Subject: flat joint motor for our legged-robot and multirotor range

Hello,

We build motors for small robots and heavy multirotors and sell them through specialist dealers. Builders keep asking for a flat brushless outrunner that drives a leg joint directly or turns a large propeller. We want the bare motor: no gearbox, brake, sensor or driver. We expect to sell 1,500 a year.

It should turn 105 rpm per volt on 6 to 12 lithium cells: 2,520 rpm at 24 V and 5,290 rpm at 50.4 V, unloaded. We need 1.1 N m lasting on a metal mount and 2.8 N m peak for 2 s from a warm motor. The customer's driver limits the current. The face carries 2.5 kg, so 25 N in any direction, and a leg builder must feel no end play or rock.

The joint housings leave a 100 mm circle and 28 mm of height, leads apart. Mass must stay under 300 g. Use is dry, and builders fit their own covers.

It must bolt to existing frames. Fixed side: four M4 on a 32 mm circle and four M3 on a 30 mm circle, 45 degrees apart, tapped. Turning side: eight M3 on 35 mm and four M3 on 25 mm, tapped, with an 11 mm centring bore. Leave at least a 6 mm clear hole right through for a sensor wire. We want at least 100 mm of lead outside the motor, and any one lead must survive a 50 N tug.

Dealers need a shelf price near €120, so our works cost should stay under €50.

We have winding benches, presses, lathes, machining centres, ovens and a small moulding room. Around us are foundries, grinders, platers, toolmakers, sheet-metal shops, board assemblers and the usual magnet, wire and bearing stockists.

Regards,
Product manager

**Design reasoning**

**What the joint asks for**

All heights are from the mounting face. Three cases size the motor:

- Peak torque, 2.8 N m, through the spokes and the bonds of core, magnets and ring.
- 25 N on the face. Sideways, it tips the rotor on its bearings.
- 5,290 rpm, which sets the iron loss and the pull on the magnets.

Lasting torque is a heat problem, so the winding needs a metal path to the mount and moving air.

**Flat, but how flat**

Torque grows with gap radius squared times core length. I settle on 87 mm across and 25 mm high, with a core 81 mm across and 8 mm long.

| Choice | Option | Result |
|---|---|---|
| Proportions | 100 mm across, scaled in plan | 250 × (100/87)² = 330 g: too heavy, and the turning bell would have no clearance in the housing |
| | 70 mm across | core 8 × (87/70)² = 12.4 mm, height 29.4 mm: too tall |
| | **87 mm across** | 25 mm high, about 250 g |
| Magnets on 36 teeth | 30 | winding factor 0.933, but the back ring must be 1.4 times as thick, about 10 g more |
| | 48 | thinner ring, but winding factor 0.866 |
| | **42** | winding factor 0.933, 252 cogging steps a turn |
| Bearing play | shims measured for each motor | 1,500 fittings by hand a year: works against the cost |
| | spring washer left live | the rotor shifts once a shock exceeds the spring |
| | **spring washer, then cured compound** | preloaded and rigid, with no selection |

**Turns for 105 rpm/V**

A tooth is 2.2 mm wide and 8 mm long. At 1.7 T it carries about 30 µWb. With 12 coils in series per phase, 13 turns each and 21 pole pairs: 30 µWb × 12 × 13 × 0.933 × 21 = 0.092 V s/rad, or 104 rpm/V. The phases are in delta. The 0.7 mm wire lies in two layers, seven turns and then six.

The torque constant, per ampere of amplitude, is 0.866 × 60/(2π × 105) = 0.079 N m/A, so 1.1 N m takes 14 A. With an estimated 0.17 ohm between leads, the loss is 1.5 × 14² × 0.085 = 25 W cold, or about 36 W hot. Peak torque takes about 42 A, since the teeth begin to saturate. I estimate 3 s at peak from 100 °C before the class H winding reaches 180 °C.

At 5,290 rpm the field alternates at 5,290/60 × 21 = 1,850 Hz. That calls for thin sheet, so the core is 40 laminations of 0.2 mm.

**Bearings inside a 30 mm bolt circle**

The M3 holes on the fixed side reach in to radius 13.5. The bearing column must stay inside that, so it is 26.5 mm across. A 24 mm bearing leaves a wall of about 1.25 mm; a 26 mm one would leave 0.25 mm. Two 6802 bearings, 15 × 24 × 5, fit. Their 15 mm shaft has room for the 6.8 mm through hole and two M2 threads, with 1 mm of metal on each side of a thread.

The bearing centres are only 8 mm apart. With 25 N sideways at the face, 12 mm above the upper centre, the upper bearing takes 25 × 20/8 = 63 N. Its static rating is about 800 N or more.

The upper outer ring is pressed onto a step. The lower one slides in wet with retaining compound, and a wave washer pushes it off the step with 31 to 57 N while the compound cures. A cap clamps both inner rings, a 3 mm spacer and a 0.2 mm shim against the shaft's shoulder. The cap is recessed 0.4 mm behind the mounting face, so it turns clear of a flat plate.

**Torque path through two open wheels**

- **Bell:** the shaft is in one piece with it. Twelve spokes, 3.5 mm wide and at least 2.6 mm thick, carry 2.8 N m/0.040 m/12 = 5.8 N each. Over 18.5 mm that gives about 20 MPa.
- **Base:** twenty spokes, 1.8 mm wide, carry the stator seat. At their 4.5 mm deep roots, 5.1 N over 7.1 mm gives about 15 MPa.
- **Core on its seat:** 96 N over about 1,230 mm² of glue is 0.08 MPa. A 1.5 mm pin backs it up. The ring's bond on the bell's spigot is smaller: 66 N over about 300 mm², or 0.2 MPa.

Stress doesn't call for 7075 in these wheels. The threads do: frame screws come and go, and the cap's M2 screws have only 2.6 mm of engagement. The open spokes let air over the coils, and those of the base lead heat to the mount.

The steel ring closes the magnets' flux. Its wall is 1.1 mm, and it runs 0.5 mm above the base's rim. At speed the magnets press outward into it, so their glue isn't pulled.

**How each piece is made**

| Piece | Material | Process at 1,500 motors a year | What it asks of the shape |
|---|---|---|---|
| Base | aluminium 7075-T6 | turned, milled, anodised | bearing and stator seats cut in one chucking |
| Rotor bell | aluminium 7075-T6 | turned, milled, anodised | shaft and ring spigot cut in one chucking |
| Rotor ring | mild steel S235 | turned from tube, coated | plain bore |
| Lamination | electrical steel M270-35A, 0.2 mm | progressive die | rounded slot corners |
| Coil | enamelled copper | wound on the tooth, varnished | slot mouth wider than the wire |
| Spacer | stainless steel 303 | turned | two parallel faces |
| Shim | brass C260 | laser-cut | flat ring |
| Cap | aluminium 7075-T6 | turned, drilled, anodised | pilot and clamping face together |

The lamination die pays because the motor needs 60,000 sheets a year. The grade's name belongs to 0.35 mm strip, so the 0.2 mm strip needs its own loss figure on the order.

Bought: bearings, wave washer, 42 N40SH magnets, pin, screws, leads, sleeves, insulating powder and epoxy.

**Leads that can be tugged**

Three 2 mm leads leave through one 8.2 mm slot between base spokes, under the rim. Side by side in their heat-shrink sleeve they take 6.5 mm. Inside, a bed of epoxy grips the sleeved solder joints and bears on the rim, so a pull ends in the base and not in the winding. The crossovers between coils run under the core, 2 mm clear of the seat's shoulder and at least 1.5 mm above the spokes.

**Closing it up, and opening it again**

1. Stack, coat, wind and varnish the stator.
2. Press in the upper bearing, bond the stator to the base and push in the pin.
3. Shrink the exit sleeve on the leads, bed them in epoxy, then test the winding against the base at 500 V.
4. Bond ring and magnets to the bell, and balance it.
5. Slip the shim on the shaft and lower the rotor in a guide, because the magnets pull hard.
6. From below, fit spacer, wave washer, lower bearing and cap. Tighten the cap before the compound cures.

For cleaning, take off the cap and draw the rotor out in the guide. The bearings stay in the base. Screws on the 25 mm circle must go no more than 8 mm into the face, or they reach the bearing column.

**Check against the brief**

- 105 rpm/V, 2,520 and 5,290 rpm: to be tested; calculated 104 rpm/V.
- 1.1 N m lasting: to be tested on a metal mount.
- 2.8 N m for 2 s warm: to be tested; estimate 3 s.
- 25 N in any direction: met for the bearings, still open for the rim gap; sideways it puts 63 N on the upper bearing, or 156 N if the load's centre stands 30 mm off the face. Along the axis it adds 25 N to at most 57 N of preload. The static rating is about 800 N.
- No end play or rock: to be tested after curing.
- 100 × 28 mm: met, 87 × 25 mm.
- Under 300 g: met by estimate, 250 g, at most 270 g; weigh the first motors.
- Bolt circles and 11 mm bore: met, with four M4 on 32 mm and four M3 on 30 mm, 45 degrees apart, and on the bell eight M3 on 35 mm and four on 25 mm.
- 6 mm clear hole: met, 6.8 mm.
- 100 mm of lead: met, over 110 mm.
- 50 N tug: to be tested; estimate 65 N.
- €50 works cost: not costed. The stamped core, stock bearings and unselected shim serve it, but bought parts, machining and winding time must be added up before release.

Weak spots, of which I accept all but the last:

- The short bearing span suits a light leg, not a long one without outside support.
- No sensor guards the winding, so the driver's current limit must.
- The faces are open to grit.
- Tolerances can take 0.37 mm of the 0.5 mm rim gap, and a lower bearing cured off centre another 0.11 mm. Every rotor is therefore spun and checked for rubbing. The 0.02 mm left must also hold the rotor's tilt under 25 N sideways, so this point stays open: I have yet to work out that tilt, and the ring must be shortened if it doesn't fit.

design.py (build123d, millimetres) builds the pieces and their assembly, and ends with product, the parts list, where each made piece names the folder of its shop programs. Its other words: bodies: what moves as one, the first standing still; joins: how the copies of a body hold; joints: a tree, each at 0 in the pose drawn; flexible: thin and springy; cables: drawn only; order: each copy with the way it comes from, and how far; show: about six seconds of the product at work; stands: false if it is held, hung or bolted down; mounted: what a wall, door or bench holds; part_of: the larger machine; in_place: wound, tied or threaded where it sits; carries: the load of its use; yearly: how many are made in a year; spec: the ratings, loads, sizes and flows of such a product; drives: what moves each axis; tools: tool points with their payload; tolerances: datums, sizes and fits that matter, by piece.

FILE: design.py
"""Flat outrunner joint motor, size 8108, 105 rpm/V: 36 teeth, 42 magnets, direct drive."""
import math

from build123d import *


# Whole motor. Heights are measured from the mounting face.
OUTER_R = 43.5
HEIGHT = 25
LEAD_IN = 0.3
GLUE_GAP = 0.02
TAP_MOUTH = 0.2
RIM_EDGE = 0.15  # bevel on the outer edges of the base's rim, the ring and the bell's rim
PITCH = {2: 0.4, 3: 0.5, 4: 0.7}
EXIT_ANGLE = 47.5  # where the leads leave the base

# Bearings: two 6802 ZZ C3, 15 x 24 x 5, back to back. The cap clamps their inner rings and the spacer on the shaft.
# The upper outer ring is pressed onto the step, and locates the rotor. The lower one slides in wet with retaining compound, and a wave
# washer pushes it off the step until both rows of balls bear. The compound cures under that preload, so no end float or rock is left.
BEARING_BORE, BEARING_D, BEARING_W = 15, 24, 5
INNER_RING_D, OUTER_RING_BORE, SHIELD_DEPTH, SHIELD_GAP = 17.9, 22, 0.3, 0.05
PRESS_SEAT_D = BEARING_D - 0.02  # the upper 6802's seat, N7; in the thin column it takes 0.008 at most of the 0.011 to 0.025 of play
SLIDE_SEAT_D = BEARING_D + 0.02  # the lower 6802's seat, with room for the compound
LOWER_BEARING_Z = 2.5
SPACER_Z = LOWER_BEARING_Z + BEARING_W
SPACER_BORE, SPACER_D, SPACER_L = 15.1, 17.5, 3
UPPER_BEARING_Z = SPACER_Z + SPACER_L
# The wave washer presses with about twice the rated thrust, and is narrow enough to stay off the bearing's shield.
WAVE_D, WAVE_BORE, WAVE_T, WAVES, WAVE_FREE, WAVE_FITTED = 23.7, 21, 0.5, 3, 1.7, 1.2
STEP_Z = SPACER_Z + WAVE_FITTED
STEP_D, STEP_RELIEF = 22, 0.4  # the step touches only the upper outer ring
GUIDE_D = 18.2  # its bore keeps the loose spacer within 0.35 of the axis, where the shaft's lead-in finds it
SHIM_Z = UPPER_BEARING_Z + BEARING_W
SHIM_T, SHIM_BORE = 0.2, 15.5  # a wear washer under the shaft's shoulder; its bore clears the shaft's fillet

# Stator core
TEETH = 36
STATOR_R, STATOR_BORE_R = 40.5, 29.25
STACK_Z, STACK_H = 8.7, 8
STACK_TOP = STACK_Z + STACK_H
SHEET = 0.2
SHEETS = round(STACK_H / SHEET)
TOOTH_W = 2.2
SLOT_ROOT, SHOE_ROOT, SHOE_TIP = 32.3, 39.4, 39.85
SLOT_MOUTH, SLOT_CORNER = 1.8, 0.3
EPOXY_T, EPOXY_R = 0.2, 30.8  # the yoke stays bare inside this radius
KEY_D, KEY_L, KEY_DEPTH, KEY_ANGLE = 1.5, 6, 6.5, 165  # the pin is sunk in the core's notch

# Coils: two layers, 12 coils in series a phase, phases in delta: 105 rpm/V, and 0.17 ohm between leads.
WIRE_D, WIRE_PITCH = 0.7, 0.8  # over the class H enamel
INNER_TURNS, OUTER_TURNS = 7, 6
COIL_START = 33.15
COIL_BEND_R = 0.75
COIL_HALF_W, COIL_HALF_H = TOOTH_W / 2 + EPOXY_T + WIRE_D / 2, 4.9
LAYER_STEP = WIRE_D + 0.02
COIL_Z = STACK_Z + STACK_H / 2
COIL_HEAD_Z = COIL_Z - COIL_HALF_H - LAYER_STEP - WIRE_D / 2  # underside of the coils
WINDING = "AabBCcaABbcC" * 3  # small letters: current the other way round
# The crossovers are drawn taut round a collar of the winding arbor, and lie on the yoke's epoxy and on each other.
# The varnish is baked before the arbor comes out, and holds them there, 2 clear of the stator's shoulder.
ARBOR_COLLAR_D = 64
LANE_R, LANE_STEP = (ARBOR_COLLAR_D + WIRE_D) / 2, WIRE_D + 0.05
LANE_Z = {phase: STACK_Z - EPOXY_T - WIRE_D / 2 - k * LANE_STEP for k, phase in enumerate("ABC")}
ELBOW_R, LANE_ENTRY = 32.6, 3  # a crossover goes to its lane's height at this radius, and is in the lane so many degrees on
LINK_R, LINK_Z = 33.7, COIL_HEAD_Z - WIRE_D / 2  # the loop between neighbours passes under their heads

# Base
BASE_FLAT_R = 25
BASE_KNEE = (41.5, 3.5)
BASE_RIM_R, BASE_RIM_Z, BASE_RIM_TOP = 41.5, 5.6, 7
TOE = 0.2  # what a spoke stands proud of its rim at the outside
FLOOR_Z = 4.5
WELL_Z, WELL_R = FLOOR_Z, 36.5  # room under the coils for the crossovers
LEAD_WAY_X, LEAD_WAY_W, LEAD_WAY_Z = 35, 6, 4.1  # notch in the two spokes that the side leads cross
COLUMN_R, COLUMN_TOP = 13.25, STACK_TOP
SEAT_BORE_R, SEAT_R = 27.6, STATOR_BORE_R - GLUE_GAP
SEAT_SHOULDER_R, SHOULDER_EDGE = 30, 0.2  # stop for the core, bevelled where the crossovers pass it
RELIEF_W, RELIEF_DEPTH = 1, 0.2  # lets the core lie flat on its shoulder
BASE_PAIRS = 5  # wide pairs of spokes, with as many narrow pairs between them
BASE_SPOKE_W, WIDE_PAIR, NARROW_PAIR = 1.8, 10, 6
BASE_WINDOW_R, EXIT_WINDOW_R = 20.5, 21.5
WIDE_CORNER, NARROW_CORNER = 3.1, 2.05
BASE_EDGE = 0.2
MOUNT_HOLES = [(3, 30, 4, 0), (4, 32, 4, 45)]  # thread, bolt circle, count, first angle

# Rotor ring and magnets
RIM_GAP = 0.5  # running gap over the base's rim
RING_Z, RING_TOP, RING_BORE_R = BASE_RIM_TOP + RIM_GAP, 18, 42.4
POLES = 42
AIR_GAP = 0.4
MAGNET_W, MAGNET_L = 5, STACK_H

# Rotor bell, in one piece with its hollow shaft
FACE_R = 21
BELL_KNEE = (40.5, 22.1)
BELL_RIM_R, BELL_RIM_TOP = 40, 19.3
HUB_Z, HUB_R = 20.5, 20.5  # pad under the tapped holes
WEB_Z, WEB_R = 21.8, 25  # underside of the spokes at their root
SPIGOT_BORE_R, SPIGOT_R = 41.3, RING_BORE_R - GLUE_GAP
COMB_H, COMB_GAP = 1, MAGNET_W + 0.2  # fingers that space the magnets while their glue sets
BELL_PAIRS, BELL_SPOKE_W, BELL_SLOT_W = 6, 3.5, 7
BELL_WINDOW_R, BELL_CORNER, BELL_EDGE = 21.5, 3.1, 0.3
FACE_HOLES = [(3, 35, 8, 0), (3, 25, 4, 0)]  # thread, bolt circle, count, first angle
SHAFT_D = BEARING_BORE - 0.01  # slides into the 6802s, g6
SHAFT_END_Z, SHOULDER_Z, SHOULDER_D = 3.9, SHIM_Z + SHIM_T, 17.5  # the end stays 0.5 off the cap
BORE_D, BORE_FLOOR_Z, THROUGH_D = 11, 10, 6.8

# Retaining cap and its screws: DIN 965 M2 x 6 in ISO 15065 countersinks
CAP_D, CAP_Z, CAP_EDGE = 18, 0.4, 0.2
CAP_PILOT_D, CAP_PILOT_H, CAP_RELIEF = 14.9, 0.9, 0.2
SCREW_D, SCREW_L, SCREW_CIRCLE, SCREW_ANGLE = 2, 6, 10.8, 90
CROSS_W, CROSS_DEPTH, CROSS_SLOT = 2, 1.1, 0.45
SCREW_HEAD_D, SCREW_RIM, SINK_D, SCREW_HOLE_D = 3.8, 0.2, 4.4, 2.2
SCREW_Z = CAP_Z + (SINK_D - SCREW_HEAD_D) / 2 - SCREW_RIM
SCREW_TAP_DEPTH, SCREW_DRILL_DEPTH = 3.8, 4.8

# Leads
LEAD_D, SLEEVE_T = 2, 0.25
EXIT_SLEEVE_R, EXIT_SLEEVE_L, FLARE_L = 42.5, 9, 7
LAY_R, LOOSE_LAY_R, LAY_LENGTH = LEAD_D / math.sqrt(3), 1.4, 60
LEAD_DROP = 0.4  # the bundle sinks to the floor by so much in each eighth of a lay
LEAD_L, TINNED_L, TINNED_D = 105, 4, 1.2  # cut length and tinned ends
LAY_ANGLES = {"U": -90, "V": 150, "W": 30}  # where each lead lies at the far end of the exit sleeve
LEAD_Z, MOUTH_SAG = BASE_RIM_Z - SLEEVE_T - LEAD_D / 2, 0.3  # under the rim they lie side by side, U a little lower
EXIT_Z = LEAD_Z - LAY_R / 2
JOINT_SLEEVE_L = 5
MIDDLE_JOINT_R, SIDE_JOINT_Z = 36.8, 5.45
SIDE_BEND_X, SIDE_BEND_R, SIDE_TURN = 41, 6.5, 68  # V and W turn aside over the spokes to their joints
END_RUN_R, END_SLEEVE_D = 36, 1.1  # the two winding ends that run on round the stator
ANCHOR_X, ANCHOR_WING_L, ANCHOR_WING_W, ANCHOR_CORNER = 35.5, 4.8, 2.8, 0.6  # strain relief behind the leads

ON_FLOOR = (Align.CENTER, Align.CENTER, Align.MIN)
FROM_X = (Align.MIN, Align.CENTER)
CLEAR_R = OUTER_R + 4  # the windows are open to the outside, and run out to here


def turned(x, y, angle):
    c, s = math.cos(math.radians(angle)), math.sin(math.radians(angle))
    return x * c - y * s, x * s + y * c


def half_section(points):
    """A closed (radius, height) outline, ready to revolve."""
    with BuildSketch(Plane.XZ) as section:
        with BuildLine():
            Polyline(points, close=True)
        make_face()
    return section.sketch


def slot_window(start, width, corner):
    """The window between the two spokes of a pair, along +x."""
    with BuildSketch() as window:
        with Locations((start, 0)):
            RectangleRounded(CLEAR_R + corner - start, width, corner, align=FROM_X)
    return window.sketch


def wedge_corners(angle, first, second):
    """Apex and outer corners of the window between a flank `first` left of +x and a flank `second` right of `angle`."""
    apex_x = (second + first * math.cos(math.radians(angle))) / math.sin(math.radians(angle))
    return [(apex_x, first), (CLEAR_R, first), turned(2 * CLEAR_R, 0, angle / 2), turned(CLEAR_R, -second, angle)]


BASE_PROFILE = [
    (SLIDE_SEAT_D / 2 + LEAD_IN, 0), (BASE_FLAT_R, 0), BASE_KNEE, (OUTER_R, BASE_RIM_Z - TOE),
    (OUTER_R, BASE_RIM_TOP - RIM_EDGE), (OUTER_R - RIM_EDGE, BASE_RIM_TOP),
    (BASE_RIM_R, BASE_RIM_TOP), (BASE_RIM_R, BASE_RIM_Z - TOE), (WELL_R, WELL_Z), (SEAT_SHOULDER_R, WELL_Z),
    (SEAT_SHOULDER_R, STACK_Z - SHOULDER_EDGE), (SEAT_SHOULDER_R - SHOULDER_EDGE, STACK_Z),
    (SEAT_R - RELIEF_DEPTH, STACK_Z), (SEAT_R - RELIEF_DEPTH, STACK_Z + RELIEF_W),
    (SEAT_R, STACK_Z + RELIEF_W), (SEAT_R, STACK_TOP - LEAD_IN), (SEAT_R - LEAD_IN, STACK_TOP),
    (SEAT_BORE_R, STACK_TOP), (SEAT_BORE_R, FLOOR_Z), (COLUMN_R, FLOOR_Z), (COLUMN_R, COLUMN_TOP),
    (PRESS_SEAT_D / 2 + LEAD_IN, COLUMN_TOP), (PRESS_SEAT_D / 2, COLUMN_TOP - LEAD_IN), (PRESS_SEAT_D / 2, UPPER_BEARING_Z),
    (STEP_D / 2, UPPER_BEARING_Z), (STEP_D / 2, UPPER_BEARING_Z - STEP_RELIEF), (GUIDE_D / 2, UPPER_BEARING_Z - STEP_RELIEF),
    (GUIDE_D / 2, STEP_Z + LEAD_IN), (GUIDE_D / 2 + LEAD_IN, STEP_Z), (SLIDE_SEAT_D / 2, STEP_Z), (SLIDE_SEAT_D / 2, LEAD_IN)]
BASE_WEDGE = wedge_corners(180 / BASE_PAIRS, (WIDE_PAIR + BASE_SPOKE_W) / 2, (NARROW_PAIR + BASE_SPOKE_W) / 2)


def base_windows():
    """The window of the leads, those of a wide and of a narrow pair, and the two wedges beside a wide pair."""
    with BuildSketch() as wedges:
        Polygon(*BASE_WEDGE, align=None)
        fillet(wedges.vertices().sort_by(Axis.X)[0], NARROW_CORNER)
        mirror(about=Plane.XZ)
    return (slot_window(EXIT_WINDOW_R, WIDE_PAIR - BASE_SPOKE_W, NARROW_CORNER),
            slot_window(BASE_WINDOW_R, WIDE_PAIR - BASE_SPOKE_W, WIDE_CORNER),
            slot_window(BASE_WINDOW_R, NARROW_PAIR - BASE_SPOKE_W, NARROW_CORNER), wedges.sketch)


def make_base():
    """Mounting face, twenty spokes, guard rim, stator seat and bearing column."""
    step = 360 / BASE_PAIRS
    lead_way, wide, narrow, wedges = base_windows()
    with BuildPart() as base:
        revolve(half_section(BASE_PROFILE), Axis.Z)
        with BuildSketch():
            add(lead_way)
            with PolarLocations(0, BASE_PAIRS - 1, step, 360 - step):
                add(wide)
            with PolarLocations(0, BASE_PAIRS, step / 2):
                add(narrow)
            with PolarLocations(0, BASE_PAIRS):
                add(wedges)
        extrude(amount=BASE_RIM_Z, mode=Mode.SUBTRACT)
        outside = [f for f in base.faces() if f.normal_at().Z < -0.9 and f.bounding_box().max.Z < BASE_KNEE[1] + 0.01]
        flanks = [f for f in base.faces() if abs(f.normal_at().Z) < 0.01 and f.bounding_box().min.Z < 0.1]
        chamfer({e for f in outside for e in f.edges()} & {e for f in flanks for e in f.edges()}, BASE_EDGE)
        with Locations((LEAD_WAY_X, 0, LEAD_WAY_Z)):
            Box(LEAD_WAY_W, WIDE_PAIR + 2 * BASE_SPOKE_W, BASE_RIM_Z - LEAD_WAY_Z, align=ON_FLOOR, mode=Mode.SUBTRACT)
        for d, circle, count, first in MOUNT_HOLES:
            with Locations(Plane.XY.reverse()), PolarLocations(circle / 2, count, first):
                CounterSinkHole(d / 2, d / 2 + TAP_MOUTH, FLOOR_Z, 90)
        with Locations((*turned(STATOR_BORE_R, 0, KEY_ANGLE), STACK_TOP - KEY_DEPTH)):
            Cylinder(KEY_D / 2, KEY_DEPTH, align=ON_FLOOR, mode=Mode.SUBTRACT)
    return base.part


COMB_Z = STACK_TOP - COMB_H
BELL_PROFILE = [
    (THROUGH_D / 2, SHAFT_END_Z), (SHAFT_D / 2 - LEAD_IN, SHAFT_END_Z), (SHAFT_D / 2, SHAFT_END_Z + LEAD_IN),
    (SHAFT_D / 2, SHOULDER_Z), (SHOULDER_D / 2, SHOULDER_Z), (SHOULDER_D / 2, HUB_Z), (HUB_R, HUB_Z), (HUB_R, WEB_Z),
    (WEB_R, WEB_Z), (BELL_RIM_R, BELL_RIM_TOP + TOE), (BELL_RIM_R, RING_TOP), (SPIGOT_BORE_R, RING_TOP),
    (SPIGOT_BORE_R, COMB_Z), (SPIGOT_R - LEAD_IN, COMB_Z), (SPIGOT_R, COMB_Z + LEAD_IN), (SPIGOT_R, RING_TOP),
    (OUTER_R, RING_TOP), (OUTER_R, BELL_RIM_TOP - RIM_EDGE), BELL_KNEE, (FACE_R, HEIGHT),
    (BORE_D / 2 + TAP_MOUTH, HEIGHT), (BORE_D / 2, HEIGHT - TAP_MOUTH), (BORE_D / 2, BORE_FLOOR_Z), (THROUGH_D / 2, BORE_FLOOR_Z)]
BELL_FLANK = BELL_SLOT_W / 2 + BELL_SPOKE_W
BELL_WEDGE = wedge_corners(360 / BELL_PAIRS, BELL_FLANK, BELL_FLANK)
FIRST_PAIR = 90


def bell_windows():
    """The slot of a pair, and the wedge between it and the next pair."""
    with BuildSketch() as wedge:
        Polygon(*BELL_WEDGE, align=None)
        Circle(BELL_WINDOW_R, mode=Mode.SUBTRACT)
        fillet(wedge.vertices().sort_by_distance((0, 0, 0))[:2], BELL_CORNER)
    return slot_window(BELL_WINDOW_R, BELL_SLOT_W, BELL_CORNER), wedge.sketch


def make_rotor_bell():
    """Output face, six pairs of spokes, rim with the magnet comb, and the hollow shaft."""
    slot, wedge = bell_windows()
    with BuildPart() as bell:
        revolve(half_section(BELL_PROFILE), Axis.Z)
        with BuildSketch(Plane.XY.offset(BELL_RIM_TOP)):
            with PolarLocations(0, BELL_PAIRS, FIRST_PAIR):
                add(slot)
                add(wedge)
        extrude(amount=HEIGHT, mode=Mode.SUBTRACT)
        outside = [f for f in bell.faces() if f.normal_at().Z > 0.9 and f.bounding_box().min.Z > BELL_KNEE[1] - 0.01]
        flanks = [f for f in bell.faces() if abs(f.normal_at().Z) < 0.01 and f.bounding_box().max.Z > WEB_Z + 1 and f.bounding_box().min.Z > RING_TOP]
        chamfer({e for f in outside for e in f.edges()} & {e for f in flanks for e in f.edges()}, BELL_EDGE)
        with BuildSketch(Plane.XY.offset(COMB_Z)):
            with PolarLocations(SPIGOT_R, POLES):
                Rectangle(COMB_GAP, COMB_GAP)
        extrude(amount=COMB_H, mode=Mode.SUBTRACT)
        for d, circle, count, first in FACE_HOLES:
            with Locations((0, 0, HEIGHT)), PolarLocations(circle / 2, count, first):
                CounterSinkHole(d / 2, d / 2 + TAP_MOUTH, HEIGHT - HUB_Z, 90)
        with Locations(Plane.XY.offset(SHAFT_END_Z).reverse()):
            with PolarLocations(SCREW_CIRCLE / 2, 2, SCREW_ANGLE):
                Hole(SCREW_D / 2, SCREW_TAP_DEPTH)
                Hole((SCREW_D - PITCH[SCREW_D]) / 2, SCREW_DRILL_DEPTH)
    return bell.part


def make_rotor_ring():
    """Steel back ring that closes the magnets' flux."""
    with BuildPart() as ring:
        with BuildSketch():
            Circle(OUTER_R)
            Circle(RING_BORE_R, mode=Mode.SUBTRACT)
        extrude(amount=RING_TOP - RING_Z)
        rims = ring.edges().filter_by(GeomType.CIRCLE)
        chamfer(rims.group_by(SortBy.RADIUS)[-1] + rims.group_by(SortBy.RADIUS)[0].sort_by(Axis.Z)[-1:], RIM_EDGE)
    return ring.part


def make_magnet():
    """An arc tile, drawn about the motor's axis."""
    with BuildPart() as magnet:
        with BuildSketch():
            Circle(RING_BORE_R - GLUE_GAP)
            Circle(STATOR_R + AIR_GAP, mode=Mode.SUBTRACT)
            Rectangle(OUTER_R, MAGNET_W, align=FROM_X, mode=Mode.INTERSECT)
        extrude(amount=MAGNET_L)
    return magnet.part


def slot_corners(coat=0):
    """Outline of the slot that lies along +x, narrowed by a coat."""
    flank = -TOOTH_W / 2 - coat
    side = [turned(SLOT_ROOT + coat, flank, 180 / TEETH), turned(SHOE_ROOT - coat, flank, 180 / TEETH),
            (SHOE_TIP - coat, SLOT_MOUTH / 2 - coat), (STATOR_R + 1, SLOT_MOUTH / 2 - coat)]
    return [(x, -y) for x, y in side] + side[::-1]


def core_outline(bore_r, coat=0):
    with BuildSketch() as slot:
        Polygon(*slot_corners(coat), align=None)
        fillet(slot.vertices().sort_by(Axis.X)[:4], SLOT_CORNER - coat)
    with BuildSketch() as core:
        Circle(STATOR_R)
        Circle(bore_r, mode=Mode.SUBTRACT)
        with PolarLocations(0, TEETH):
            add(slot.sketch, mode=Mode.SUBTRACT)
    return core.sketch


def make_lamination():
    """One sheet of the core, from strip that comes with an insulating, bonding varnish."""
    outline = core_outline(STATOR_BORE_R)
    with BuildPart() as sheet:
        with BuildSketch():
            add(outline)
            with PolarLocations(STATOR_BORE_R, 1, KEY_ANGLE):
                Circle(KEY_D / 2 + GLUE_GAP, mode=Mode.SUBTRACT)
        extrude(amount=SHEET)
    return sheet.part


def make_core_insulation():
    """Epoxy powder, fused on the stack's ends and slots; bore, inner yoke and tooth faces are masked."""
    coated, bare = core_outline(EPOXY_R, EPOXY_T), core_outline(STATOR_BORE_R)
    with BuildPart() as skin:
        extrude(coated.moved(Pos(Z=-EPOXY_T)), STACK_H + 2 * EPOXY_T)
        extrude(bare, STACK_H, mode=Mode.SUBTRACT)
    return skin.part


def coil_corners():
    """The wire's corners (x, y, z, bend radius): out along the tooth in the first layer, back in the second."""
    w1, h1, r1 = COIL_HALF_W, COIL_HALF_H, COIL_BEND_R
    w2, h2, r2 = w1 + LAYER_STEP, h1 + LAYER_STEP, r1 + LAYER_STEP
    corners = [(0, -w1, -h1, 0)]
    for turn in range(INNER_TURNS):
        x, next_x = turn * WIRE_PITCH, (turn + 1) * WIRE_PITCH
        climbs = turn == INNER_TURNS - 1
        corners += [(x, -w1, h1, r1), (next_x, w1, h1, r1), (next_x, w1, -h1, r1), (next_x, -w2 if climbs else -w1, -h1, r1)]
    for turn in range(INNER_TURNS, INNER_TURNS - OUTER_TURNS, -1):
        x, next_x = turn * WIRE_PITCH, (turn - 1) * WIRE_PITCH
        corners += [(x, -w2, h2, r2), (next_x, w2, h2, r2), (next_x, w2, -h2, r2), (next_x, -w2, -h2, r2)]
    return corners[:-2] + [(next_x, w2, -h1, 0)]


def make_coil():
    """Enamelled wire wound on a tooth that lies along +x; both ends point to the base."""
    corners = coil_corners()
    points = [Vector(corner[:3]) for corner in corners]
    with BuildPart() as coil:
        with BuildLine() as wire:
            at = points[0]
            for before, corner, after, (*_, radius) in zip(points, points[1:], points[2:], corners[1:]):
                coming, going = (corner - before).normalized(), (after - corner).normalized()
                setback = radius * math.tan(math.radians(coming.get_angle(going)) / 2)
                Line(at, corner - coming * setback)
                at = corner + going * setback
                TangentArc(corner - coming * setback, at, tangent=coming)
            Line(at, points[-1])
        with BuildSketch(Plane(points[0], z_dir=(0, 0, 1))):
            Circle(WIRE_D / 2)
        sweep(path=wire.line)
    return coil.part


def make_key_pin():
    with BuildPart() as pin:
        Cylinder(KEY_D / 2, KEY_L, align=ON_FLOOR)
        chamfer(pin.edges().filter_by(GeomType.CIRCLE), KEY_D / 10)
    return pin.part


def make_bearing_inner_ring():
    with BuildPart() as ring:
        Cylinder(INNER_RING_D / 2, BEARING_W, align=ON_FLOOR)
        Hole(BEARING_BORE / 2)
        chamfer(ring.edges().filter_by(GeomType.CIRCLE).group_by(SortBy.RADIUS)[0], LEAD_IN)
    return ring.part


def make_bearing_outer_ring():
    """With its balls and shields."""
    with BuildPart() as ring:
        Cylinder(BEARING_D / 2, BEARING_W, align=ON_FLOOR)
        chamfer(ring.edges().filter_by(GeomType.CIRCLE), LEAD_IN)
        Hole(INNER_RING_D / 2 + SHIELD_GAP)
        with Locations((0, 0, 0), (0, 0, BEARING_W)):
            Cylinder(OUTER_RING_BORE / 2, 2 * SHIELD_DEPTH, mode=Mode.SUBTRACT)
    return ring.part


def make_bearing_spacer():
    """Carries the cap's clamp from one inner ring to the other, and so sets the wave washer's room."""
    with BuildPart() as spacer:
        Cylinder(SPACER_D / 2, SPACER_L, align=ON_FLOOR)
        Hole(SPACER_BORE / 2)
        chamfer(spacer.edges().filter_by(GeomType.CIRCLE).group_by(SortBy.RADIUS)[0], LEAD_IN)
    return spacer.part


def make_wave_washer():
    """At its fitted height, on z = 0."""
    angles, swing = range(0, 360, 5), (WAVE_FITTED - WAVE_T) / 2
    rims = [Spline([(*turned(d / 2, 0, a), swing * (1 + math.cos(math.radians(WAVES * a)))) for a in angles], periodic=True).edge()
            for d in (WAVE_BORE, WAVE_D)]
    with BuildPart() as washer:
        add(Solid.extrude(Face.make_surface_from_curves(*rims), (0, 0, WAVE_T)))
    return washer.part


def make_shim():
    with BuildPart() as shim:
        Cylinder(INNER_RING_D / 2, SHIM_T, align=ON_FLOOR)
        Hole(SHIM_BORE / 2)
    return shim.part


CAP_TOP = LOWER_BEARING_Z + CAP_PILOT_H
CAP_PROFILE = [
    (THROUGH_D / 2, CAP_Z), (CAP_D / 2 - CAP_EDGE, CAP_Z), (CAP_D / 2, CAP_Z + CAP_EDGE), (CAP_D / 2, LOWER_BEARING_Z - CAP_RELIEF),
    (CAP_D / 2 - CAP_RELIEF, LOWER_BEARING_Z), (CAP_PILOT_D / 2, LOWER_BEARING_Z), (CAP_PILOT_D / 2, CAP_TOP - LEAD_IN),
    (CAP_PILOT_D / 2 - LEAD_IN, CAP_TOP), (THROUGH_D / 2, CAP_TOP)]


def make_retaining_cap():
    """Its pilot centres in the lower bearing and stays clear of the shaft's end, so the screws clamp the inner rings."""
    with BuildPart() as cap:
        revolve(half_section(CAP_PROFILE), Axis.Z)
        with Locations(Plane.XY.offset(CAP_Z).reverse()):
            with PolarLocations(SCREW_CIRCLE / 2, 2, SCREW_ANGLE):
                CounterSinkHole(SCREW_HOLE_D / 2, SINK_D / 2, counter_sink_angle=90)
    return cap.part


def make_cap_screw():
    """The top of the head lies at z = 0."""
    cone, point = (SCREW_HEAD_D - SCREW_D) / 2, PITCH[SCREW_D] / 2
    with BuildPart() as screw:
        revolve(half_section([(0, 0), (SCREW_HEAD_D / 2, 0), (SCREW_HEAD_D / 2, -SCREW_RIM), (SCREW_D / 2, -SCREW_RIM - cone),
                              (SCREW_D / 2, point - SCREW_L), (SCREW_D / 2 - point, -SCREW_L), (0, -SCREW_L)]), Axis.Z)
        for plane in (Plane.XZ, Plane.YZ):
            with BuildSketch(plane):
                Trapezoid(CROSS_W, CROSS_DEPTH, 60, rotation=180, align=(Align.CENTER, Align.MIN))
            extrude(amount=CROSS_SLOT / 2, both=True, mode=Mode.SUBTRACT)
    return screw.part


def make_joint_sleeve():
    """Glass braid over a solder joint. The winding's varnish soaks it, and makes joint, sleeve and wire ends one."""
    with BuildPart() as sleeve:
        with BuildSketch(Plane.YZ):
            Circle(LEAD_D / 2 + SLEEVE_T)
            Circle(LEAD_D / 2, mode=Mode.SUBTRACT)
        extrude(amount=JOINT_SLEEVE_L / 2, both=True)
    return sleeve.part


def lead_centres(sag):
    """The three touching leads (y, z) in the exit sleeve, with U so much lower than V and W."""
    half = math.sqrt(LEAD_D ** 2 - sag ** 2)
    return {"U": (0, LEAD_Z - sag), "W": (half, LEAD_Z), "V": (-half, LEAD_Z)}


AT_MOUTH, FULL_SAG = lead_centres(MOUTH_SAG), 1.5 * LAY_R
SLEEVE_STATIONS = [(EXIT_SLEEVE_R + x, lead_centres(sag)) for x, sag in (
    (0, MOUTH_SAG), (FLARE_L / 2, (MOUTH_SAG + FULL_SAG) / 2), (FLARE_L, FULL_SAG), (EXIT_SLEEVE_L, FULL_SAG))]


def side_bend(side, angle, z):
    """A place so many degrees round the bend of a side lead; its +x points along the lead, to the exit."""
    centre = Pos(SIDE_BEND_X, side * (AT_MOUTH["W"][0] + SIDE_BEND_R), z)
    return centre * Rot(Z=-side * angle) * Pos(Y=-side * SIDE_BEND_R)


# U lies straight behind the exit, V and W to its sides on the coils' heads; +x of each points to its lead
SIDES = {"V": -1, "W": 1}
JOINTS = {"U": Pos(MIDDLE_JOINT_R, 0, LEAD_Z),
          **{name: side_bend(side, SIDE_TURN, SIDE_JOINT_Z) * Pos(X=-JOINT_SLEEVE_L / 2) for name, side in SIDES.items()}}


def inner_run(name):
    """Places on a lead from its joint's sleeve to the exit sleeve's mouth."""
    places = [JOINTS[name] * Pos(X=JOINT_SLEEVE_L / 2), Pos(EXIT_SLEEVE_R, *AT_MOUTH[name])]
    if name in SIDES:
        fall = math.degrees(math.atan(1.5 * (SIDE_JOINT_Z - LEAD_Z) / SIDE_BEND_R))
        places.insert(1, side_bend(SIDES[name], SIDE_TURN / 2, (SIDE_JOINT_Z + LEAD_Z) / 2) * Rot(Y=fall))
    return places


def lead_bundle(wall):
    """The three leads through the exit sleeve, with a wall round them."""
    with BuildPart() as bundle:
        for x, centres in SLEEVE_STATIONS:
            with BuildSketch(Plane.YZ.offset(x)):
                Polygon(*centres.values(), align=None)
                offset(amount=LEAD_D / 2 + wall)
        loft(ruled=True)
    return bundle.part


def make_exit_sleeve():
    """Shrunk on the three leads, along +x; its mouth flares where they lie flat under the rim."""
    outside, inside = lead_bundle(SLEEVE_T), lead_bundle(0)
    with BuildPart() as sleeve:
        add(outside)
        add(inside, mode=Mode.SUBTRACT)
    return sleeve.part


def make_lead_anchor():
    """A bed of epoxy on the stator's side of the leads, from spoke to spoke. It grips all three joint sleeves and the
    exit sleeve's mouth, fills the spokes' notches and bears on the inside of the rim, so a pull on any lead ends in the base.
    U's sleeve lies in it over 13 mm2, which hold 65 N; the joints of V and W are drawn against it."""
    flank, exit_sleeve = (WIDE_PAIR - BASE_SPOKE_W) / 2, lead_bundle(SLEEVE_T)
    with BuildPart() as bed:
        with BuildSketch(Plane.XY.offset(WELL_Z)):
            with Locations((ANCHOR_X, 0)):
                Rectangle(OUTER_R - ANCHOR_X, 2 * flank, align=FROM_X)
            Circle(OUTER_R, mode=Mode.INTERSECT)
        extrude(amount=COIL_HEAD_Z - WELL_Z)
        with BuildSketch(Plane.XY.offset(LEAD_WAY_Z)) as wings:
            with Locations((LEAD_WAY_X + LEAD_WAY_W / 2, flank)):
                Rectangle(ANCHOR_WING_L, ANCHOR_WING_W, align=(Align.MAX, Align.MIN))
            fillet(wings.vertices().group_by(Axis.Y)[-1], ANCHOR_CORNER)
            mirror(about=Plane.XZ)
        extrude(amount=COIL_HEAD_Z - LEAD_WAY_Z)
        with BuildSketch(Plane.XY.offset(BASE_RIM_Z)):
            Circle(CLEAR_R)
            Circle(BASE_RIM_R, mode=Mode.SUBTRACT)
        extrude(amount=BASE_RIM_TOP - BASE_RIM_Z, mode=Mode.SUBTRACT)
        add(exit_sleeve, mode=Mode.SUBTRACT)
        for name in JOINTS:
            points, headings = zip(*((place.position, place.x_axis.direction) for place in inner_run(name)))
            with BuildSketch(Plane(points[0], z_dir=-headings[0])):
                Circle(LEAD_D / 2 + SLEEVE_T)
            extrude(amount=JOINT_SLEEVE_L, mode=Mode.SUBTRACT)
            with BuildLine() as run:
                Spline(points, tangents=headings)
            with BuildSketch(Plane(points[0], z_dir=headings[0])):
                Circle(LEAD_D / 2 + GLUE_GAP)
            sweep(path=run.line, mode=Mode.SUBTRACT)
    return bed.part


# Places. What is fixed is laid out with the leads along +x, and turned as a whole.
FIXED = Rot(Z=EXIT_ANGLE)
TOOTH_ANGLES = [360 / TEETH * (k + 0.5) for k in range(TEETH)]
BARE, SLEEVED = {"d": WIRE_D, "finish": "copper"}, {"d": END_SLEEVE_D, "finish": "#3a3b40 plastic"}


def way(point, direction, place=Location()):
    """A point of a cable with its heading, given in `place` on the base."""
    start, ahead = ((FIXED * place * Pos(p)).position for p in (Vector(point), Vector(point) + Vector(direction).normalized()))
    return ["base", [round(v, 3) for v in start], [round(v, 3) for v in ahead - start]]


def coil_end(tooth, entering):
    """Where the phase current enters or leaves a coil, seen along its tooth."""
    x, y, z, _ = coil_corners()[0 if WINDING[tooth].isupper() == entering else -1]
    return COIL_START + x, y, COIL_Z + z


def on_tooth(tooth):
    return Rot(Z=TOOTH_ANGLES[tooth])


def on_lane(r, angle, z, direction):
    """A point of a wire that runs round the stator; its direction is outward, anticlockwise, up."""
    return way((r, 0, z), direction, Rot(Z=angle))


def crossover(phase, first, second):
    """The wire from one coil of a phase to its next: a loop to a neighbour, or a run under the yoke."""
    start, end = coil_end(first, False), coil_end(second, True)
    sense = 1 if second > first else -1
    leaves, arrives = (TOOTH_ANGLES[k] + math.degrees(y / x) for k, (x, y, _) in ((first, start), (second, end)))
    if abs(second - first) == 1:
        return [way(start, (0, 0, -1), on_tooth(first)), on_lane(LINK_R, (leaves + arrives) / 2, LINK_Z, (0, sense, 0)),
                way(end, (0, 0, 1), on_tooth(second))]
    z, entry, steps = LANE_Z[phase], sense * LANE_ENTRY, 5
    drop, span = z - start[2], arrives - leaves - 2 * entry
    return [way(start, (COIL_START - start[0], sense / 2, drop), on_tooth(first)), on_lane(ELBOW_R, leaves + entry / 2, z, (-1, sense, 0)),
            *[on_lane(LANE_R, leaves + entry + span * k / steps, z, (0, sense, 0)) for k in range(steps + 1)],
            on_lane(ELBOW_R, arrives - entry / 2, z, (1, sense, 0)), way(end, (end[0] - COIL_START, sense / 2, -drop), on_tooth(second))]


def winding_end(tooth, entering, joint):
    """The cables from a solder joint to the first or last coil of a phase. A far one lies on the coils, in a sleeve."""
    side = 1 if tooth < TEETH / 2 else -1
    from_exit = min(tooth, TEETH - 1 - tooth)
    far = from_exit > 2
    beside = side * WIRE_D / 2 * (1 if far or joint == "U" else -1)
    points = [way((x, beside, 0), (-1, 0, 0), JOINTS[joint]) for x in (0, -JOINT_SLEEVE_L / 2)]
    end = way(coil_end(tooth, entering), (0, 0, 1), on_tooth(tooth))
    if not far:
        return [{**BARE, "through": [*points, end]}]
    run = [on_lane(END_RUN_R, side * TOOTH_ANGLES[k], COIL_HEAD_Z - END_SLEEVE_D / 2, (0, side, 0)) for k in range(2, from_exit)]
    return [{**BARE, "through": points}, {**SLEEVED, "through": [points[-1], *run]}, {**BARE, "through": [run[-1], end]}]


def lead(joint, lay_angle):
    """From a solder joint out through the exit sleeve, then round the other two leads."""
    sleeve_end = EXIT_SLEEVE_R + EXIT_SLEEVE_L
    points = [way((0, 0, 0), (1, 0, 0), place) for place in (JOINTS[joint], *inner_run(joint))]
    mouth, middle, *beyond = (Vector(x, *centres[joint]) for x, centres in SLEEVE_STATIONS)
    _, aside, down = 1.5 * (beyond[0] - mouth)  # the slope in the middle of an S-bend
    points += [way(middle, (FLARE_L, aside, down)), *(way(point, (1, 0, 0)) for point in beyond)]
    steps, twist = 8, 2 * math.pi / LAY_LENGTH
    for k in range(1, round(steps * LEAD_L / LAY_LENGTH) + 1):
        y, z = turned(LOOSE_LAY_R, 0, lay_angle + 360 * k / steps)
        height = max(EXIT_Z - k * LEAD_DROP, LOOSE_LAY_R + LEAD_D / 2)
        points.append(way((sleeve_end + LAY_LENGTH * k / steps, y, height + z), (1, -z * twist, y * twist)))
    return points


def tinned_end(points):
    body, at, heading = points[-1]
    return [points[-1], [body, [round(v, 3) for v in Vector(at) + Vector(heading) * TINNED_L], heading]]


LEADS = [lead(joint, angle) for joint, angle in LAY_ANGLES.items()]
PHASES = {phase: [k for k in range(TEETH) if WINDING[k].upper() == phase] for phase in "ABC"}
PHASES["B"].reverse()
DELTA = {"A": ("U", "V"), "B": ("V", "W"), "C": ("W", "U")}  # the joints at which each phase starts and ends


if __name__ == "__main__":
    lamination, coil, magnet = make_lamination(), make_coil(), make_magnet()
    inner_ring, outer_ring, screw = make_bearing_inner_ring(), make_bearing_outer_ring(), make_cap_screw()
    joint_sleeve = make_joint_sleeve()
    assembly = Compound(children=[
        FIXED * make_base(),  # Base-1
        *[FIXED * Pos(Z=STACK_Z + k * SHEET) * lamination for k in range(SHEETS)],  # Stator lamination
        FIXED * Pos(Z=STACK_Z) * make_core_insulation(),  # Stator insulation-1
        *[FIXED * Rot(Z=angle) * Pos(COIL_START, 0, COIL_Z) * coil for angle in TOOTH_ANGLES],  # Stator coil
        FIXED * Rot(Z=KEY_ANGLE) * Pos(STATOR_BORE_R, 0, STACK_TOP - KEY_DEPTH) * make_key_pin(),  # Key pin-1
        *[Pos(Z=z) * outer_ring for z in (LOWER_BEARING_Z, UPPER_BEARING_Z)],  # Bearing outer ring
        *[Pos(Z=z) * inner_ring for z in (LOWER_BEARING_Z, UPPER_BEARING_Z)],  # Bearing inner ring
        Pos(Z=SPACER_Z) * make_bearing_spacer(),  # Bearing spacer-1
        Pos(Z=SPACER_Z) * make_wave_washer(),  # Wave washer-1
        Pos(Z=SHIM_Z) * make_shim(),  # Shim-1
        Location() * make_rotor_bell(),  # Rotor bell-1
        Pos(Z=RING_Z) * make_rotor_ring(),  # Rotor ring-1
        *[Rot(Z=360 / POLES * k) * Pos(Z=STACK_Z) * magnet for k in range(0, POLES, 2)],  # North magnet
        *[Rot(Z=360 / POLES * k) * Pos(Z=STACK_Z) * magnet for k in range(1, POLES, 2)],  # South magnet
        Location() * make_retaining_cap(),  # Retaining cap-1
        *[Rot(Z=SCREW_ANGLE) * Pos(side * SCREW_CIRCLE / 2, 0, SCREW_Z) * Rot(X=180) * screw for side in (1, -1)],  # Cap screw, thread lock
        *[FIXED * place * joint_sleeve for place in JOINTS.values()],  # Joint sleeve
        FIXED * make_exit_sleeve(),  # Exit sleeve-1
        FIXED * make_lead_anchor(),  # Lead anchor-1
    ])


def copies(name, count):
    return [f"{name}-{k + 1}" for k in range(count)]


LAMINATIONS, COILS = copies("Stator lamination", SHEETS), copies("Stator coil", TEETH)
MAGNETS = copies("North magnet", POLES // 2) + copies("South magnet", POLES // 2)
CAP_SCREWS = copies("Cap screw, thread lock", 2)
UP, DOWN = [0, 0, 1], [0, 0, -1]
ANODISED = "#363945 anodised aluminium"
JOINT_SLEEVES = copies("Joint sleeve", len(JOINTS))
BEARING = {"bought": "BEARING 6802 ZZ C3", "material": "bearing steel", "finish": "steel"}
MAGNET = {"material": "NdFeB", "finish": "nickel", "grams": 0.45}

product = {
    "name": "Brushless outrunner joint motor 8108, 105 KV",
    "yearly": 1500,
    "pieces": {
        "Base": {"folder": "base", "material": "aluminium 7075-T6", "finish": ANODISED},
        "Rotor bell": {"folder": "rotor_bell", "material": "aluminium 7075-T6", "finish": ANODISED},
        "Rotor ring": {"folder": "rotor_ring", "material": "mild steel S235", "finish": "#363945 paint"},
        "Retaining cap": {"folder": "retaining_cap", "material": "aluminium 7075-T6", "finish": ANODISED},
        "Stator lamination": {"folder": "stator_lamination", "material": "electrical steel M270-35A", "finish": "steel"},
        # No coil is made loose: the twelve of a phase are wound on the teeth from one enamelled wire, to a winding sheet, and varnished.
        "Stator coil": {"folder": "stator_coil", "material": "copper", "finish": "copper", "flexible": True},
        "Bearing spacer": {"folder": "bearing_spacer", "material": "stainless steel 303", "finish": "stainless steel"},
        "Shim": {"folder": "shim", "material": "brass C260", "finish": "brass"},
        # Only the powder is bought; it is a coat that the maker fuses on the stack
        "Stator insulation": {"bought": "insulating epoxy resin powder, class H, fused on 0.2 thick", "material": "epoxy resin", "finish": "#7f9444 plastic", "grams": 2.8},
        "North magnet": {"bought": "arc magnet N40SH 5 x 8 x 1.5, north inside", **MAGNET},
        "South magnet": {"bought": "arc magnet N40SH 5 x 8 x 1.5, south inside", **MAGNET},
        "Bearing outer ring": BEARING,
        "Bearing inner ring": BEARING,
        "Wave washer": {"bought": f"wave spring washer for a {BEARING_D} bearing, {WAVE_D} x {WAVE_BORE} x {WAVE_T}, {WAVES} waves, free height {WAVE_FREE}, 55 N at {WAVE_FITTED}",
                        "material": "spring steel", "finish": "blackened steel", "flexible": True},
        "Key pin": {"bought": "ISO2338 1.5x6"},
        "Cap screw, thread lock": {"bought": "countersunk cross-recess screw DIN 965 M2x6", "material": "stainless steel", "finish": "stainless steel", "grams": 0.2,
                                   "threads": [{"male": True, "d": SCREW_D, "pitch": PITCH[SCREW_D], "from": [0, 0, -1.1], "to": [0, 0, -SCREW_L]}]},
        "Joint sleeve": {"bought": "glass braid sleeving, class H, bore 2", "material": "glass fibre", "finish": "#2a2b30 plastic", "grams": 0.02},
        "Exit sleeve": {"bought": "heat-shrink tube 6.4/3.2", "material": "polyolefin", "finish": "#2a2b30 plastic", "grams": 0.05},
        "Lead anchor": {"bought": "black two-part epoxy resin paste, 180 C", "material": "epoxy resin", "finish": "#2a2b30 plastic", "grams": 0.13},
    },
    "bodies": {
        "base": ["Base-1"],
        "rotor": ["Rotor bell-1", "Rotor ring-1", *MAGNETS, *copies("Bearing inner ring", 2), "Bearing spacer-1", "Shim-1", "Retaining cap-1", *CAP_SCREWS],
    },
    "joins": [
        *[[below, above, "glue"] for below, above in zip(LAMINATIONS, LAMINATIONS[1:])],  # the strip's bonding varnish, baked in the stack
        *[[sheet, "Base-1", "glue"] for sheet in LAMINATIONS[5:-2]],  # those between the seat's relief and its lead-in
        *[["Stator insulation-1", sheet, "glue"] for sheet in (LAMINATIONS[0], LAMINATIONS[-1])],  # it is fused to every sheet's edge too
        *[[coil, "Stator insulation-1", "glue"] for coil in COILS],  # held by its own turns round the tooth, and by varnish
        ["Key pin-1", "Base-1", "glue"],
        ["Bearing outer ring-2", "Base-1", "press"],  # with retaining compound, as the seat opens when hot
        ["Bearing outer ring-1", "Base-1", "glue"],
        *[["Lead anchor-1", held, "glue"] for held in ("Base-1", *JOINT_SLEEVES, "Exit sleeve-1")],  # the exit sleeve's mouth is scuffed for it
        ["Rotor ring-1", "Rotor bell-1", "glue"],
        *[[magnet, "Rotor ring-1", "glue"] for magnet in MAGNETS],
    ],
    "joints": [{"name": "rotor", "type": "hinge", "on": "base", "moves": "rotor", "at": [0, 0, COIL_Z], "axis": UP}],
    # 0.079 N m/A. The speed without load is 2,520 rpm, as a robot's joint on 24 V; on 50.4 V it is 5,290 rpm.
    # The torques are estimates. At the lasting one the hot winding loses 36 W, which go through the spokes and a metal mount.
    # At the peak the winding stays under the 180 C of class H for 8 s from cold, and 3 s from 100 C.
    "drives": [{"joint": "rotor", "by": [LAMINATIONS[SHEETS // 2], "Rotor ring-1"], "rated": 1.1, "peak": 2.8, "speed": 15120, "brake": False}],
    "tools": [{"on": "Rotor bell-1", "at": [0, 0, HEIGHT], "payload_kg": 2.5}],
    "stands": False, "mounted": ["Base-1"], "part_of": "legged robot or multirotor",
    # Supply: one three-phase rail from the host's driver, 22.2 to 50.4 V, 10 A r.m.s. lasting and 30 A r.m.s. peak.
    # It reaches the motor by three silicone leads of 0.75 mm2, U, V and W, whose tinned ends are soldered to the driver.
    # Each lead is soldered to the start of one phase and the end of another (delta).
    # Crossovers put the 12 coils of a phase in series.
    # The motor has no brake, encoder, sensor or fan; driver, its I2t limit, fuse and stop button belong to the host.
    "cables": [
        *[{"d": LEAD_D, "finish": "#2a2b30 rubber", "through": points} for points in LEADS],
        *[{"d": TINNED_D, "finish": "tin", "through": tinned_end(points)} for points in LEADS],
        *[cable for phase, teeth in PHASES.items() for end in (0, -1) for cable in winding_end(teeth[end], end == 0, DELTA[phase][end])],
        *[{**BARE, "through": crossover(phase, *pair)} for phase, teeth in PHASES.items() for pair in zip(teeth, teeth[1:])],
    ],
    "order": [
        {"group": "stator", "steps": [
            {"put": LAMINATIONS[:1]},
            *[{"put": [sheet], "from": UP, "travel": 10} for sheet in LAMINATIONS[1:]],
            {"put": ["Stator insulation-1"], "in_place": "poured"},  # dipped hot in the powder
            {"put": COILS, "in_place": "wound"},
            {"put": JOINT_SLEEVES, "in_place": "threaded"}]},  # slid over the solder joints, which are no pieces here, and varnished with the winding
        {"group": "bell", "steps": [
            {"put": ["Rotor bell-1"]},
            {"put": ["Rotor ring-1"], "from": DOWN, "travel": 20},
            {"put": MAGNETS[:POLES // 2], "from": DOWN, "travel": 20},
            {"put": MAGNETS[POLES // 2:], "from": DOWN, "travel": 20},  # the rotor is then balanced; its putty is left off
            {"put": ["Shim-1"], "from": DOWN, "travel": 15}]},  # grease keeps it on the shoulder
        {"put": ["Base-1"]},
        {"put": ["Bearing outer ring-2", "Bearing inner ring-2"], "from": UP, "travel": 15},
        {"put": ["@stator"], "from": UP, "travel": 20},  # its leads go ahead, through their window
        {"put": ["Key pin-1"], "from": UP, "travel": 15},
        {"put": ["Exit sleeve-1"], "from": [*turned(1, 0, EXIT_ANGLE), 0], "travel": 20},  # it slides along the whole leads, and is shrunk in place
        {"put": ["Lead anchor-1"], "in_place": "poured"},  # from a needle, between the leads; then the winding is tested against the base at 500 V
        {"put": ["@bell"], "from": UP, "travel": 30},  # in a guide, as the magnets pull it in; the guide holds it until the cap is on
        {"put": ["Bearing spacer-1"], "from": DOWN, "travel": 15},
        {"put": ["Wave washer-1"], "from": DOWN, "travel": 15},
        {"put": ["Bearing outer ring-1", "Bearing inner ring-1"], "from": DOWN, "travel": 15},  # by hand; the cap is tightened before its compound sets
        {"put": ["Retaining cap-1"], "from": DOWN, "travel": 10},
        {"put": CAP_SCREWS, "from": DOWN, "travel": 12},  # they catch by five turns before the wave washer begins to press
    ],
    "show": [
        {"move": {"rotor": 90}, "seconds": 1},
        {"move": {"rotor": -90}, "seconds": 1.5},
        {"move": {"rotor": 1080}, "seconds": 3.5, "steady": True},
    ],
    # Of the 0.5 between ring and rim, the worst lot loses 0.37: rim 0.03, step 0.025, the bearing's width 0.12 and half its end play 0.055,
    # shim 0.03, the bell's ring seat 0.03, ring 0.05, coats 0.03. A lower bearing that cures at one side of its seat takes 0.11 more.
    "tolerances": {
        "Base": {"general": "ISO 2768-mK", "datums": [[BASE_WINDOW_R - 1, 0, 0], [0, 0, LOWER_BEARING_Z + 1]],
                 "features": [{"at": [0, 0, LOWER_BEARING_Z + BEARING_W / 2], "d": SLIDE_SEAT_D, "size": "JS7", "position": 0.02, "ra": 0.8},
                              {"at": [0, 0, UPPER_BEARING_Z + BEARING_W / 2], "d": PRESS_SEAT_D, "size": "JS7", "position": 0.02, "ra": 0.8},
                              {"at": [0, 0, STEP_Z + 1], "d": GUIDE_D, "size": "H10"},
                              {"at": [STEP_D / 2 + 0.5, 0, STEP_Z], "place": 0.05},
                              {"at": [STEP_D / 2 + 0.5, 0, UPPER_BEARING_Z], "place": 0.025},
                              {"at": [OUTER_R - 1, 0, BASE_RIM_TOP], "place": 0.03},
                              {"at": [SEAT_SHOULDER_R, 0, BASE_RIM_TOP], "size": "js10"},
                              {"at": [SEAT_R, 0, COIL_Z], "size": "h7", "position": 0.03}]},
        "Rotor bell": {"general": "ISO 2768-mK", "datums": [[SHOULDER_D / 2 - 0.5, 0, SHOULDER_Z], [SHAFT_D / 2, 0, SPACER_Z]],
                       "features": [{"at": [SHAFT_D / 2, 0, SPACER_Z], "size": "js6", "ra": 0.8},
                                    {"at": [SPIGOT_R, 0, RING_TOP - 0.5], "size": "h7", "position": 0.03},
                                    {"at": [OUTER_R - 0.5, 0, RING_TOP], "place": 0.03}]},
        "Rotor ring": {"general": "ISO 2768-fH", "datums": [[OUTER_R - 0.5, 0, RING_TOP - RING_Z]],
                       "features": [{"at": [RING_BORE_R, 0, STACK_H / 2], "size": "H8"}, {"at": [OUTER_R - 0.5, 0, 0], "place": 0.05}]},
        "Shim": {"general": "ISO 2768-mK", "datums": [[(SHIM_BORE + INNER_RING_D) / 4, 0, 0]],
                 "features": [{"at": [(SHIM_BORE + INNER_RING_D) / 4, 0, SHIM_T], "place": 0.03}]},
        # With the step and the bearings' end play, the spacer leaves the wave washer a room of 1.15 to 1.4: 31 to 57 N.
        "Bearing spacer": {"general": "ISO 2768-mK", "datums": [[SPACER_D / 2 - 0.5, 0, 0]],
                           "features": [{"at": [SPACER_D / 2 - 0.5, 0, SPACER_L], "place": 0.02},
                                        {"at": [SPACER_D / 2, 0, SPACER_L / 2], "size": "h10"}]},
    },
    "carries": [{"on": ["Rotor bell-1"], "newtons": 25}],
    "spec": {"grams": 250, "size": [2 * OUTER_R, 2 * OUTER_R, HEIGHT], "volts": 24, "rpm": 5290,
             "loads": [{"joint": "rotor", "newton_metres": 2.8}],
             "mates": [[piece, f"PCD {circle}"] for piece, holes in (("Base-1", MOUNT_HOLES), ("Rotor bell-1", FACE_HOLES)) for _, circle, *_ in holes]},
}
